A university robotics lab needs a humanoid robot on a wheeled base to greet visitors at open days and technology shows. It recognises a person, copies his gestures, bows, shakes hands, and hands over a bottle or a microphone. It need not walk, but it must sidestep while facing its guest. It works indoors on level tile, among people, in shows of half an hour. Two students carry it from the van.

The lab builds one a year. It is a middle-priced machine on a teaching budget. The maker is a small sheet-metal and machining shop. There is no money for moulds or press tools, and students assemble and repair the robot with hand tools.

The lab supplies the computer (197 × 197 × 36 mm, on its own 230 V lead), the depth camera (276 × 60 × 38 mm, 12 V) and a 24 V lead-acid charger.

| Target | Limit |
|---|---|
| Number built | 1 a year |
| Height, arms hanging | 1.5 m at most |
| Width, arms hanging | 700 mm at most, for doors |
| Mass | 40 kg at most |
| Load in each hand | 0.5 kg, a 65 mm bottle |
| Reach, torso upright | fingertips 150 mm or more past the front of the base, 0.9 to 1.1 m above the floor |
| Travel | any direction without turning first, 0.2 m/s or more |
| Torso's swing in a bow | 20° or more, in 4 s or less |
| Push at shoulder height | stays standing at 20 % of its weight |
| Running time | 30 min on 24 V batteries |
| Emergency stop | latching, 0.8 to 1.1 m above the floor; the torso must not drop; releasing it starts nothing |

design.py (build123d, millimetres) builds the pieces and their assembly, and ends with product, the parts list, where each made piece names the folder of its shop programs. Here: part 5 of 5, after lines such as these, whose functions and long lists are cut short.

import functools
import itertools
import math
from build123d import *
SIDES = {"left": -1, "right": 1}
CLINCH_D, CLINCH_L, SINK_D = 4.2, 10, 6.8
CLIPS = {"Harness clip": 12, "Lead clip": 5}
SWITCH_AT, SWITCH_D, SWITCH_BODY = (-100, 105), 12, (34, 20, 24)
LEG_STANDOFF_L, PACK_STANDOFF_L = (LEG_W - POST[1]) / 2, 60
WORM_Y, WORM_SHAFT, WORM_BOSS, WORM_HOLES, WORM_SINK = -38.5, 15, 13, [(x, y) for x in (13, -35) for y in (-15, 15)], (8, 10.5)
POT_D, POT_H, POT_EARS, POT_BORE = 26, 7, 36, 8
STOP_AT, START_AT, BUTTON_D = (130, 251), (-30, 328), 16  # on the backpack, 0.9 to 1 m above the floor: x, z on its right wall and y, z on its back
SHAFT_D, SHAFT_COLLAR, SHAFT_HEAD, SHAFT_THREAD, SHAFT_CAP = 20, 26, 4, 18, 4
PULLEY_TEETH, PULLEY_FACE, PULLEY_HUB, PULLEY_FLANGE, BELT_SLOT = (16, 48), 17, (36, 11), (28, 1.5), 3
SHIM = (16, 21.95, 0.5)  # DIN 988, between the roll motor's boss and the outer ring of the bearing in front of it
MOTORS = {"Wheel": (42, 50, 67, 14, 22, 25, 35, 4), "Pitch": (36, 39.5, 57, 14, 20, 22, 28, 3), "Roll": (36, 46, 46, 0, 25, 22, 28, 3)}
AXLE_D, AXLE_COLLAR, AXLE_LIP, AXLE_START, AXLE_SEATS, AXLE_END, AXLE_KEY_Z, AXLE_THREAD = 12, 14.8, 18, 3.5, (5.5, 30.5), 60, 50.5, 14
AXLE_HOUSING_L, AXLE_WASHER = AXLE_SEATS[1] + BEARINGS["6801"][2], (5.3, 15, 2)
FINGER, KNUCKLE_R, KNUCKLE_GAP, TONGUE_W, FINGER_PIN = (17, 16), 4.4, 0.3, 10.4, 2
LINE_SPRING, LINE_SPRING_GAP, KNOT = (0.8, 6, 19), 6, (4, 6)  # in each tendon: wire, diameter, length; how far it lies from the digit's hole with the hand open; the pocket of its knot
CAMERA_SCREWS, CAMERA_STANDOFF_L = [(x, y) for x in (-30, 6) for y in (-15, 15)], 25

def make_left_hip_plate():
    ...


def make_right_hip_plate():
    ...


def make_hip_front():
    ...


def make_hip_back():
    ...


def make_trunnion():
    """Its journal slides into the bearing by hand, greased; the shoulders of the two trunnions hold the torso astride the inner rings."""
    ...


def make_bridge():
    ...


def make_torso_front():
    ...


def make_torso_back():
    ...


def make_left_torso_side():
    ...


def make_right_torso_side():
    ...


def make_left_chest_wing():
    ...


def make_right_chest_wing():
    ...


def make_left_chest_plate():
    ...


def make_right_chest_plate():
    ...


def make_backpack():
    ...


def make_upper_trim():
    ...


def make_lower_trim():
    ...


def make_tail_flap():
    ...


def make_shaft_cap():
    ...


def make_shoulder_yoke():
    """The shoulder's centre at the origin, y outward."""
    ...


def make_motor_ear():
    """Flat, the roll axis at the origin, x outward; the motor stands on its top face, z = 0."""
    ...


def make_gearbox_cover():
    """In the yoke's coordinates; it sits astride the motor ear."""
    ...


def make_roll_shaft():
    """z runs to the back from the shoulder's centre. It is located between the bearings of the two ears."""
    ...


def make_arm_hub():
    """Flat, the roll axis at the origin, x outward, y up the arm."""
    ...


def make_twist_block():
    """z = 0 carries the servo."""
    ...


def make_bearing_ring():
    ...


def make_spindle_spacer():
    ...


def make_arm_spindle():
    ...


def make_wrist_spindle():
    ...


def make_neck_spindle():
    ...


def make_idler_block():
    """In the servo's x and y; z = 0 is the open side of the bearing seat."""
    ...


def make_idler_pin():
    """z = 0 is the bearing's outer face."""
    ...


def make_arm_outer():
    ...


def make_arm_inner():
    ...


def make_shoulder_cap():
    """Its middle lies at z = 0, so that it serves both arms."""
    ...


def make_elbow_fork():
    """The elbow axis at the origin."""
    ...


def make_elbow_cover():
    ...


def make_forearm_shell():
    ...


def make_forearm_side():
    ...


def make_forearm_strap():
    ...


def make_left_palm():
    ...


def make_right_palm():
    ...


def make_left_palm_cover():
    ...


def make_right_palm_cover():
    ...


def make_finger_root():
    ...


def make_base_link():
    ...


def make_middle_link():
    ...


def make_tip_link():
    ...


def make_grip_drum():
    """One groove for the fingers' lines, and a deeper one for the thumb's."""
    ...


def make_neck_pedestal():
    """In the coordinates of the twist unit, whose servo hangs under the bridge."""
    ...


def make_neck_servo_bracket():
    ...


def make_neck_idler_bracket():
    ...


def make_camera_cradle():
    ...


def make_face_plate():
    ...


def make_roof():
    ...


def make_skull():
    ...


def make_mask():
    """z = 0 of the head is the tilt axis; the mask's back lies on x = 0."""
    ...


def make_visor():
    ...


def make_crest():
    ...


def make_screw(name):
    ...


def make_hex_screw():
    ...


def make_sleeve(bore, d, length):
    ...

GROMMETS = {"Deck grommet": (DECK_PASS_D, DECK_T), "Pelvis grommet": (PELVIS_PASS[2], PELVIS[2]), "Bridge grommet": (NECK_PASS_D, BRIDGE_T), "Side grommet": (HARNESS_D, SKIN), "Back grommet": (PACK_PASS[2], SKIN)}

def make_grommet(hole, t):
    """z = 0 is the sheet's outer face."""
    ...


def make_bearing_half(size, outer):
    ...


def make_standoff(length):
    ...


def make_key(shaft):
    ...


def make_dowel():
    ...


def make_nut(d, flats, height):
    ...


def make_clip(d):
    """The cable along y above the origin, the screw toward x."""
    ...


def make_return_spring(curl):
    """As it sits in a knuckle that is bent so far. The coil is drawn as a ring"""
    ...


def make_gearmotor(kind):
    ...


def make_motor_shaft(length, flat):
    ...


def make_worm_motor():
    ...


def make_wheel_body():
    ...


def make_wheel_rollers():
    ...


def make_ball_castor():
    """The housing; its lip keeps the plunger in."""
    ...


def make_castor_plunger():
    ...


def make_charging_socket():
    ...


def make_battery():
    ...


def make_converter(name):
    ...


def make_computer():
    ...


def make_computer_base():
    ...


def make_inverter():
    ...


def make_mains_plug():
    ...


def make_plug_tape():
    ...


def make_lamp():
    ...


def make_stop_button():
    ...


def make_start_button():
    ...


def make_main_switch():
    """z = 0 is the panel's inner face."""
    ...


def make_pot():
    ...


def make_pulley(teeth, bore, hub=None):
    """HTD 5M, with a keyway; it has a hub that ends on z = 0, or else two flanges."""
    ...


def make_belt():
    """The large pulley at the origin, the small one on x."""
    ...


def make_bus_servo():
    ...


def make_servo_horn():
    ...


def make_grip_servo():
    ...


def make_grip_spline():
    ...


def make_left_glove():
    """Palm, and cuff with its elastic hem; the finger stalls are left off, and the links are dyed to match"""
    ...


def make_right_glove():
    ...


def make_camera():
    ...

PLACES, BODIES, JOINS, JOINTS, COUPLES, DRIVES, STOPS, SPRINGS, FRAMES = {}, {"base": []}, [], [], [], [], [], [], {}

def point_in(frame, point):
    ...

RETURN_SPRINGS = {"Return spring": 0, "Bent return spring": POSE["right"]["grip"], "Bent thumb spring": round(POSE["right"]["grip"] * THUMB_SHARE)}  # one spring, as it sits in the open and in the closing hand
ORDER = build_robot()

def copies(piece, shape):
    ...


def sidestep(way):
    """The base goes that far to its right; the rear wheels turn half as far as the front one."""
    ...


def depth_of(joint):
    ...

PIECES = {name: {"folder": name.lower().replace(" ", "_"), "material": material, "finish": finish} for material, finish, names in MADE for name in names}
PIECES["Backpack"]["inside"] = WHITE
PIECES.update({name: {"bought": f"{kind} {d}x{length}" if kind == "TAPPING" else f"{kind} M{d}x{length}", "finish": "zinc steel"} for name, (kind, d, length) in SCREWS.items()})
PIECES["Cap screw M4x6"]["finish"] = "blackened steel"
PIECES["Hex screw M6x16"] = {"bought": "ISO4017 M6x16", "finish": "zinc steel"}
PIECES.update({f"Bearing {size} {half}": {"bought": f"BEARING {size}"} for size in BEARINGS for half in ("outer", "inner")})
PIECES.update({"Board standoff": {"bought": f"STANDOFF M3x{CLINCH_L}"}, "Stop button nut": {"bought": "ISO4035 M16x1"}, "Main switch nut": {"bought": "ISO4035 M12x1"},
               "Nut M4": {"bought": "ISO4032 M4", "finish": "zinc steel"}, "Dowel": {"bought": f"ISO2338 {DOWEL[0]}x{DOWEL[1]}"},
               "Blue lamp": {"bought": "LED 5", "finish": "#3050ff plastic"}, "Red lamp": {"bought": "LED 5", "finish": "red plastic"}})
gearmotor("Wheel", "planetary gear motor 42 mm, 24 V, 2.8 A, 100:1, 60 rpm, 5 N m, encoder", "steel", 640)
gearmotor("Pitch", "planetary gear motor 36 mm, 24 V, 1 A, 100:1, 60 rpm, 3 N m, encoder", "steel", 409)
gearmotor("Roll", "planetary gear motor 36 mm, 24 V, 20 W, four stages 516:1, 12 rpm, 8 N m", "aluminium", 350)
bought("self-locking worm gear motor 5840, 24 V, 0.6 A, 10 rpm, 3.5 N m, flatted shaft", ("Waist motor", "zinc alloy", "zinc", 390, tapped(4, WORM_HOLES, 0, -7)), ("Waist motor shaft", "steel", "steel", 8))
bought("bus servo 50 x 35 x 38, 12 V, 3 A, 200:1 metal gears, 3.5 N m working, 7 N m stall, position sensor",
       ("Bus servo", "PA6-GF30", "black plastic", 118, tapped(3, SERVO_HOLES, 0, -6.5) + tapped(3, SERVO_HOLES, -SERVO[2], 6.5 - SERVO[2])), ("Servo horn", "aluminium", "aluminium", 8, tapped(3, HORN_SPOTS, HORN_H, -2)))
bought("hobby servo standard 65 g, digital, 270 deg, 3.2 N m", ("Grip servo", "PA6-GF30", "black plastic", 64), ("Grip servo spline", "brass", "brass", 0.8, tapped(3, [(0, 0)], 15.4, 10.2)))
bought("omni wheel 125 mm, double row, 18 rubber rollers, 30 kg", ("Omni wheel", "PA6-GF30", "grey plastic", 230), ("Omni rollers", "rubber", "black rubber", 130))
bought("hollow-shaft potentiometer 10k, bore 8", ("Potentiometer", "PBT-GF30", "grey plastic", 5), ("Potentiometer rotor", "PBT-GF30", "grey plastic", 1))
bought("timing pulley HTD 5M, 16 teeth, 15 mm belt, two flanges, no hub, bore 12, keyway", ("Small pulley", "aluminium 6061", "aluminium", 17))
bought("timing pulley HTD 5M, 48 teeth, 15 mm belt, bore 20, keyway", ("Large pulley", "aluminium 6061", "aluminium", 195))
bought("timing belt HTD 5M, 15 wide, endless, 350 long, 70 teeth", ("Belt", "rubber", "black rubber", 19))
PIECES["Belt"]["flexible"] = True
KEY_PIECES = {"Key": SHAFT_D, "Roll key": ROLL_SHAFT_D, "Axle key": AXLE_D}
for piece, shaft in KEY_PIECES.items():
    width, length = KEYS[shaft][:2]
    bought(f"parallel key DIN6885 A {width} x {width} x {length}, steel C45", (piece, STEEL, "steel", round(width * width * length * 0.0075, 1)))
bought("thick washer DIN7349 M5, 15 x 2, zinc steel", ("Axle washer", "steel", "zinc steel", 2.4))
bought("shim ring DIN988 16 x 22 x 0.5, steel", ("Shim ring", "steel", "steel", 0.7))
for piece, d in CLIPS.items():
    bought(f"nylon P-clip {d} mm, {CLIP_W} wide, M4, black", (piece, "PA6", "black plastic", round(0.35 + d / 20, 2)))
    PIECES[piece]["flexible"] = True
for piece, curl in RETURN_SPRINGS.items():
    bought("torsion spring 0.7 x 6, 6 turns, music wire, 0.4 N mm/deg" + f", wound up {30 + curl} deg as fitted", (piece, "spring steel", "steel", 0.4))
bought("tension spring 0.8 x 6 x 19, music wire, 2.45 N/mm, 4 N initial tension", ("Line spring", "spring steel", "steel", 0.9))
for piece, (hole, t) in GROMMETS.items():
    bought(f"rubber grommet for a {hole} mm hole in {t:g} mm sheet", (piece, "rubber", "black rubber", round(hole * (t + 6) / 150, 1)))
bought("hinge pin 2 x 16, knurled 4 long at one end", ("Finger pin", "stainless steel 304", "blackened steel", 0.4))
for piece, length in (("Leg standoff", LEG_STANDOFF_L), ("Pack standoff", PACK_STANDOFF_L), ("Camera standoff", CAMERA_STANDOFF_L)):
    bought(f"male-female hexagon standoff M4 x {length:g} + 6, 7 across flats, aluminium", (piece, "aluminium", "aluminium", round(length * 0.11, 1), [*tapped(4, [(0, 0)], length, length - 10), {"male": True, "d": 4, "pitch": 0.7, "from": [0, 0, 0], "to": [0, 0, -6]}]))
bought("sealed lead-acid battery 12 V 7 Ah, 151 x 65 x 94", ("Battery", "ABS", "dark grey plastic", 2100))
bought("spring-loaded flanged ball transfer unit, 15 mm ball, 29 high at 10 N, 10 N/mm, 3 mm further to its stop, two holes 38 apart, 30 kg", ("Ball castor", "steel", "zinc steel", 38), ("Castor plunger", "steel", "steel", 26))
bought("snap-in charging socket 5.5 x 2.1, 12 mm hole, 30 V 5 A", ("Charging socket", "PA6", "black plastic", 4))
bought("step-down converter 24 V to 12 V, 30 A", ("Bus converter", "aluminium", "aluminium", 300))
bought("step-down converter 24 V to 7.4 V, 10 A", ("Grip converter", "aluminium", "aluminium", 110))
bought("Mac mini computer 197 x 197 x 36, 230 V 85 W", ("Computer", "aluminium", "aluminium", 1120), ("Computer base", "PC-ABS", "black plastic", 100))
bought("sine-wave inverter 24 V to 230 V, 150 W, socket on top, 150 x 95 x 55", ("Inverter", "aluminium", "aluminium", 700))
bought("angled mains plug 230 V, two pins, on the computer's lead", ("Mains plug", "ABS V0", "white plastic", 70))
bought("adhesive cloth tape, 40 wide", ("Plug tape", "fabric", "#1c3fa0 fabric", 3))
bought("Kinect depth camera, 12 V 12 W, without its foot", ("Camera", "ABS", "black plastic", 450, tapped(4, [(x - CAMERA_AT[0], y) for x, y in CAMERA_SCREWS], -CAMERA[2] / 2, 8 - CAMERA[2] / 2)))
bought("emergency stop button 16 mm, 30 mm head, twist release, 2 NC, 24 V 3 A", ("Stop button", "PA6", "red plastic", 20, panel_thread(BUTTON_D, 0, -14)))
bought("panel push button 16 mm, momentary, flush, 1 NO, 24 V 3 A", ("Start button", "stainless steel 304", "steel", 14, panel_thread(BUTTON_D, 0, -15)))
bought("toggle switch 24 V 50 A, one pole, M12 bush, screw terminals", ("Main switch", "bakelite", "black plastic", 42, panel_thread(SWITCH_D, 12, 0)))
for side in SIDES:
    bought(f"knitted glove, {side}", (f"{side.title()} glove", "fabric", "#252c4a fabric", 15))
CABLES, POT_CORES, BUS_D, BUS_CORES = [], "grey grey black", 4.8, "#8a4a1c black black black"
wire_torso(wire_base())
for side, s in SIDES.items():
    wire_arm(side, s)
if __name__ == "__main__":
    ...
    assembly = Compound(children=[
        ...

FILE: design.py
        *copies("Trunnion", make_trunnion()),  # Trunnion
        *copies("Neck pedestal", make_neck_pedestal()),  # Neck pedestal
        *copies("Bearing ring", make_bearing_ring()),  # Bearing ring
        *copies("Spindle spacer", make_spindle_spacer()),  # Spindle spacer
        *copies("Bridge", make_bridge()),  # Bridge
        *copies("Neck spindle", make_neck_spindle()),  # Neck spindle
        *copies("Neck servo bracket", make_neck_servo_bracket()),  # Neck servo bracket
        *copies("Neck idler bracket", make_neck_idler_bracket()),  # Neck idler bracket
        *copies("Idler block", make_idler_block()),  # Idler block
        *copies("Idler pin", make_idler_pin()),  # Idler pin
        *copies("Torso back", make_torso_back()),  # Torso back
        *copies("Tail flap", make_tail_flap()),  # Tail flap
        *copies("Torso front", make_torso_front()),  # Torso front
        *copies("Backpack", make_backpack()),  # Backpack
        *copies("Upper trim", make_upper_trim()),  # Upper trim
        *copies("Lower trim", make_lower_trim()),  # Lower trim
        *copies("Left torso side", make_left_torso_side()),  # Left torso side
        *copies("Left chest wing", make_left_chest_wing()),  # Left chest wing
        *copies("Left chest plate", make_left_chest_plate()),  # Left chest plate
        *copies("Right torso side", make_right_torso_side()),  # Right torso side
        *copies("Right chest wing", make_right_chest_wing()),  # Right chest wing
        *copies("Right chest plate", make_right_chest_plate()),  # Right chest plate
        *copies("Left hip plate", make_left_hip_plate()),  # Left hip plate
        *copies("Right hip plate", make_right_hip_plate()),  # Right hip plate
        *copies("Hip front", make_hip_front()),  # Hip front
        *copies("Hip back", make_hip_back()),  # Hip back
        *copies("Shoulder yoke", make_shoulder_yoke()),  # Shoulder yoke
        *copies("Twist block", make_twist_block()),  # Twist block
        *copies("Arm spindle", make_arm_spindle()),  # Arm spindle
        *copies("Elbow fork", make_elbow_fork()),  # Elbow fork
        *copies("Elbow cover", make_elbow_cover()),  # Elbow cover
        *copies("Arm outer", make_arm_outer()),  # Arm outer
        *copies("Arm inner", make_arm_inner()),  # Arm inner
        *copies("Arm hub", make_arm_hub()),  # Arm hub
        *copies("Shoulder cap", make_shoulder_cap()),  # Shoulder cap
        *copies("Wrist spindle", make_wrist_spindle()),  # Wrist spindle
        *copies("Forearm shell", make_forearm_shell()),  # Forearm shell
        *copies("Forearm side", make_forearm_side()),  # Forearm side
        *copies("Forearm strap", make_forearm_strap()),  # Forearm strap
        *copies("Left palm", make_left_palm()),  # Left palm
        *copies("Left palm cover", make_left_palm_cover()),  # Left palm cover
        *copies("Grip drum", make_grip_drum()),  # Grip drum
        *copies("Finger root", make_finger_root()),  # Finger root
        *copies("Base link", make_base_link()),  # Base link
        *copies("Middle link", make_middle_link()),  # Middle link
        *copies("Tip link", make_tip_link()),  # Tip link
        *copies("Roll shaft", make_roll_shaft()),  # Roll shaft
        *copies("Motor ear", make_motor_ear()),  # Motor ear
        *copies("Gearbox cover", make_gearbox_cover()),  # Gearbox cover
        *copies("Shaft cap", make_shaft_cap()),  # Shaft cap
        *copies("Right palm", make_right_palm()),  # Right palm
        *copies("Right palm cover", make_right_palm_cover()),  # Right palm cover
        *copies("Camera cradle", make_camera_cradle()),  # Camera cradle
        *copies("Face plate", make_face_plate()),  # Face plate
        *copies("Visor", make_visor()),  # Visor
        *copies("Mask", make_mask()),  # Mask
        *copies("Skull", make_skull()),  # Skull
        *copies("Roof", make_roof()),  # Roof
        *copies("Crest", make_crest()),  # Crest
        *copies("Frame screw", make_screw("Frame screw")),  # Frame screw
        *copies("Deck grommet", make_grommet(*GROMMETS["Deck grommet"])),  # Deck grommet
        *copies("Leg standoff", make_standoff(LEG_STANDOFF_L)),  # Leg standoff
        *copies("Button screw M4x8", make_screw("Button screw M4x8")),  # Button screw M4x8
        *copies("Cover screw", make_screw("Cover screw")),  # Cover screw
        *copies("Cap screw M6x12", make_screw("Cap screw M6x12")),  # Cap screw M6x12
        *copies("Board standoff", make_sleeve(3, CLINCH_D, CLINCH_L)),  # Board standoff
        *copies("Button screw M3x6", make_screw("Button screw M3x6")),  # Button screw M3x6
        *copies("Button screw M3x5", make_screw("Button screw M3x5")),  # Button screw M3x5
        *copies("Wheel motor", make_gearmotor("Wheel")),  # Wheel motor
        *copies("Wheel motor shaft", make_motor_shaft(MOTORS["Wheel"][4], MOTORS["Wheel"][4] - 5)),  # Wheel motor shaft
        *copies("Bearing 6801 outer", make_bearing_half("6801", True)),  # Bearing 6801 outer
        *copies("Bearing 6801 inner", make_bearing_half("6801", False)),  # Bearing 6801 inner
        *copies("Axle washer", make_sleeve(*AXLE_WASHER)),  # Axle washer
        *copies("Shim ring", make_sleeve(*SHIM)),  # Shim ring
        *copies("Cap screw M4x40", make_screw("Cap screw M4x40")),  # Cap screw M4x40
        *copies("Button screw M5x12", make_screw("Button screw M5x12")),  # Button screw M5x12
        *copies("Button screw M4x10", make_screw("Button screw M4x10")),  # Button screw M4x10
        *copies("Omni wheel", make_wheel_body()),  # Omni wheel
        *copies("Omni rollers", make_wheel_rollers()),  # Omni rollers
        *copies("Button screw M4x12", make_screw("Button screw M4x12")),  # Button screw M4x12
        *copies("Ball castor", make_ball_castor()),  # Ball castor
        *copies("Castor plunger", make_castor_plunger()),  # Castor plunger
        *copies("Button screw M4x6", make_screw("Button screw M4x6")),  # Button screw M4x6
        *copies("Battery", make_battery()),  # Battery
        *copies("Stop button", make_stop_button()),  # Stop button
        *copies("Stop button nut", make_nut(BUTTON_D, 24, 8)),  # Stop button nut
        *copies("Start button", make_start_button()),  # Start button
        *copies("Main switch", make_main_switch()),  # Main switch

        *copies("Main switch nut", make_nut(SWITCH_D, 18, 6)),  # Main switch nut
        *copies("Charging socket", make_charging_socket()),  # Charging socket
        *copies("Blue lamp", make_lamp()),  # Blue lamp
        *copies("Red lamp", make_lamp()),  # Red lamp
        *copies("Pelvis grommet", make_grommet(*GROMMETS["Pelvis grommet"])),  # Pelvis grommet
        *copies("Dowel", make_dowel()),  # Dowel
        *copies("Harness clip", make_clip(CLIPS["Harness clip"])),  # Harness clip
        *copies("Lead clip", make_clip(CLIPS["Lead clip"])),  # Lead clip
        *copies("Nut M4", make_nut(4, 7, 3.2)),  # Nut M4
        *copies("Bearing 6001 outer", make_bearing_half("6001", True)),  # Bearing 6001 outer
        *copies("Bearing 6001 inner", make_bearing_half("6001", False)),  # Bearing 6001 inner
        *copies("Cap screw M4x16", make_screw("Cap screw M4x16")),  # Cap screw M4x16
        *copies("Potentiometer", make_pot()),  # Potentiometer
        *copies("Potentiometer rotor", make_sleeve(POT_BORE + 0.04, 14, POT_H)),  # Potentiometer rotor
        *copies("Cap screw M6x25", make_screw("Cap screw M6x25")),  # Cap screw M6x25
        *copies("Bearing 6004 outer", make_bearing_half("6004", True)),  # Bearing 6004 outer
        *copies("Bearing 6004 inner", make_bearing_half("6004", False)),  # Bearing 6004 inner
        *copies("Pitch motor", make_gearmotor("Pitch")),  # Pitch motor
        *copies("Pitch motor shaft", make_motor_shaft(MOTORS["Pitch"][4], MOTORS["Pitch"][4] - 5)),  # Pitch motor shaft
        *copies("Cap screw M3x40", make_screw("Cap screw M3x40")),  # Cap screw M3x40
        *copies("Button screw M3x12", make_screw("Button screw M3x12")),  # Button screw M3x12
        *copies("Small pulley", make_pulley(PULLEY_TEETH[0], AXLE_D)),  # Small pulley
        *copies("Key", make_key(KEY_PIECES["Key"])),  # Key
        *copies("Roll key", make_key(KEY_PIECES["Roll key"])),  # Roll key
        *copies("Axle key", make_key(KEY_PIECES["Axle key"])),  # Axle key
        *copies("Large pulley", make_pulley(PULLEY_TEETH[1], SHAFT_D, PULLEY_HUB)),  # Large pulley
        *copies("Belt", make_belt()),  # Belt
        *copies("Waist motor", make_worm_motor()),  # Waist motor
        *copies("Waist motor shaft", make_motor_shaft(WORM_SHAFT, WORM_SHAFT - 2)),  # Waist motor shaft
        *copies("Button screw M5x16", make_screw("Button screw M5x16")),  # Button screw M5x16
        *copies("Bearing 6804 outer", make_bearing_half("6804", True)),  # Bearing 6804 outer
        *copies("Bearing 6804 inner", make_bearing_half("6804", False)),  # Bearing 6804 inner
        *copies("Bridge grommet", make_grommet(*GROMMETS["Bridge grommet"])),  # Bridge grommet
        *copies("Bus servo", make_bus_servo()),  # Bus servo
        *copies("Servo horn", make_servo_horn()),  # Servo horn
        *copies("Flat screw M3x8", make_screw("Flat screw M3x8")),  # Flat screw M3x8
        *copies("Cap screw M3x10", make_screw("Cap screw M3x10")),  # Cap screw M3x10
        *copies("Cap screw M3x35", make_screw("Cap screw M3x35")),  # Cap screw M3x35
        *copies("Button screw M3x8", make_screw("Button screw M3x8")),  # Button screw M3x8
        *copies("Bearing 608 outer", make_bearing_half("608", True)),  # Bearing 608 outer
        *copies("Bearing 608 inner", make_bearing_half("608", False)),  # Bearing 608 inner
        *copies("Button screw M3x20", make_screw("Button screw M3x20")),  # Button screw M3x20
        *copies("Back grommet", make_grommet(*GROMMETS["Back grommet"])),  # Back grommet
        *copies("Bus converter", make_converter("Bus converter")),  # Bus converter
        *copies("Grip converter", make_converter("Grip converter")),  # Grip converter
        *copies("Pack standoff", make_standoff(PACK_STANDOFF_L)),  # Pack standoff
        *copies("Side grommet", make_grommet(*GROMMETS["Side grommet"])),  # Side grommet
        *copies("Long cover screw", make_screw("Long cover screw")),  # Long cover screw
        *copies("Cap screw M3x25", make_screw("Cap screw M3x25")),  # Cap screw M3x25
        *copies("Grip servo", make_grip_servo()),  # Grip servo
        *copies("Grip servo spline", make_grip_spline()),  # Grip servo spline
        *copies("Finger pin", make_sleeve(0, FINGER_PIN, 16)),  # Finger pin
        *copies("Return spring", make_return_spring(RETURN_SPRINGS["Return spring"])),  # Return spring
        *copies("Bent return spring", make_return_spring(RETURN_SPRINGS["Bent return spring"])),  # Bent return spring
        *copies("Bent thumb spring", make_return_spring(RETURN_SPRINGS["Bent thumb spring"])),  # Bent thumb spring
        *copies("Line spring", make_sleeve(LINE_SPRING[1] - 2 * LINE_SPRING[0], *LINE_SPRING[1:])),  # Line spring
        *copies("Left glove", make_left_glove()),  # Left glove
        *copies("Roll motor", make_gearmotor("Roll")),  # Roll motor
        *copies("Roll motor shaft", make_motor_shaft(MOTORS["Roll"][4], MOTORS["Roll"][4] - 5)),  # Roll motor shaft
        *copies("Cap screw M3x16", make_screw("Cap screw M3x16")),  # Cap screw M3x16
        *copies("Cap screw M4x6", make_screw("Cap screw M4x6")),  # Cap screw M4x6
        *copies("Cap screw M4x8", make_screw("Cap screw M4x8")),  # Cap screw M4x8
        *copies("Button screw M4x20", make_screw("Button screw M4x20")),  # Button screw M4x20
        *copies("Set screw M5x5", make_screw("Set screw M5x5")),  # Set screw M5x5
        *copies("Hex screw M6x16", make_hex_screw()),  # Hex screw M6x16
        *copies("Right glove", make_right_glove()),  # Right glove
        *copies("Camera", make_camera()),  # Camera
        *copies("Camera standoff", make_standoff(CAMERA_STANDOFF_L)),  # Camera standoff
        *copies("Computer", make_computer()),  # Computer
        *copies("Computer base", make_computer_base()),  # Computer base
        *copies("Inverter", make_inverter()),  # Inverter
        *copies("Mains plug", make_mains_plug()),  # Mains plug
        *copies("Plug tape", make_plug_tape()),  # Plug tape
    ])

    product = {
        "name": "University humanoid on a wheeled base",
        "yearly": 1,
        "pieces": PIECES,
        "bodies": BODIES,
        "joins": JOINS,
        "joints": sorted(JOINTS, key=depth_of),
        "stops": STOPS,
        "springs": SPRINGS,
        "couples": COUPLES,
        "drives": DRIVES,
        "tools": [{"on": f"{side.title()} palm-1", "at": point_in(FRAMES[f"{side} hand"], (0, -s * 45, -150)), "payload_kg": 0.5} for side, s in SIDES.items()],
        "cables": CABLES,
        "order": ORDER,
        "rolls": {"along": [0, 1, 0], "wheels": [["wheel 1", "Omni rollers-1"]]},
        "show": [
            {"move": {"right grip": 30}, "seconds": 0.6},
            {"move": {"right shoulder pitch": -60, "right elbow": 60, "right arm twist": -41, "right forearm twist": -30, "neck pan": -35, **sidestep(250)}, "seconds": 1.3},
            {"move": {"left shoulder roll": 75, "left shoulder pitch": 60, "left elbow": 95, "left forearm twist": 50, "right shoulder roll": 20, "neck pan": 35, "left grip": 120}, "seconds": 1.4},
            {"move": {"left arm twist": 45, "left grip": 0}, "seconds": 0.7},
            {"move": {"left arm twist": 0, "left shoulder roll": 10, "left shoulder pitch": 10, "left elbow": 30, "left forearm twist": 0, "neck pan": 0, "waist": 14, "neck tilt": 22}, "seconds": 1.8},
            {"move": {"waist": 0, "neck tilt": 0, **sidestep(0), **{f"{side} {axis}": 0 for side in SIDES for axis in ("shoulder pitch", "shoulder roll", "arm twist", "elbow", "forearm twist", "grip")}}, "seconds": 1.8},
        ],
        "spec": {"grams": 35000, "volts": 24, "size": [None, None, 1332]},
    }
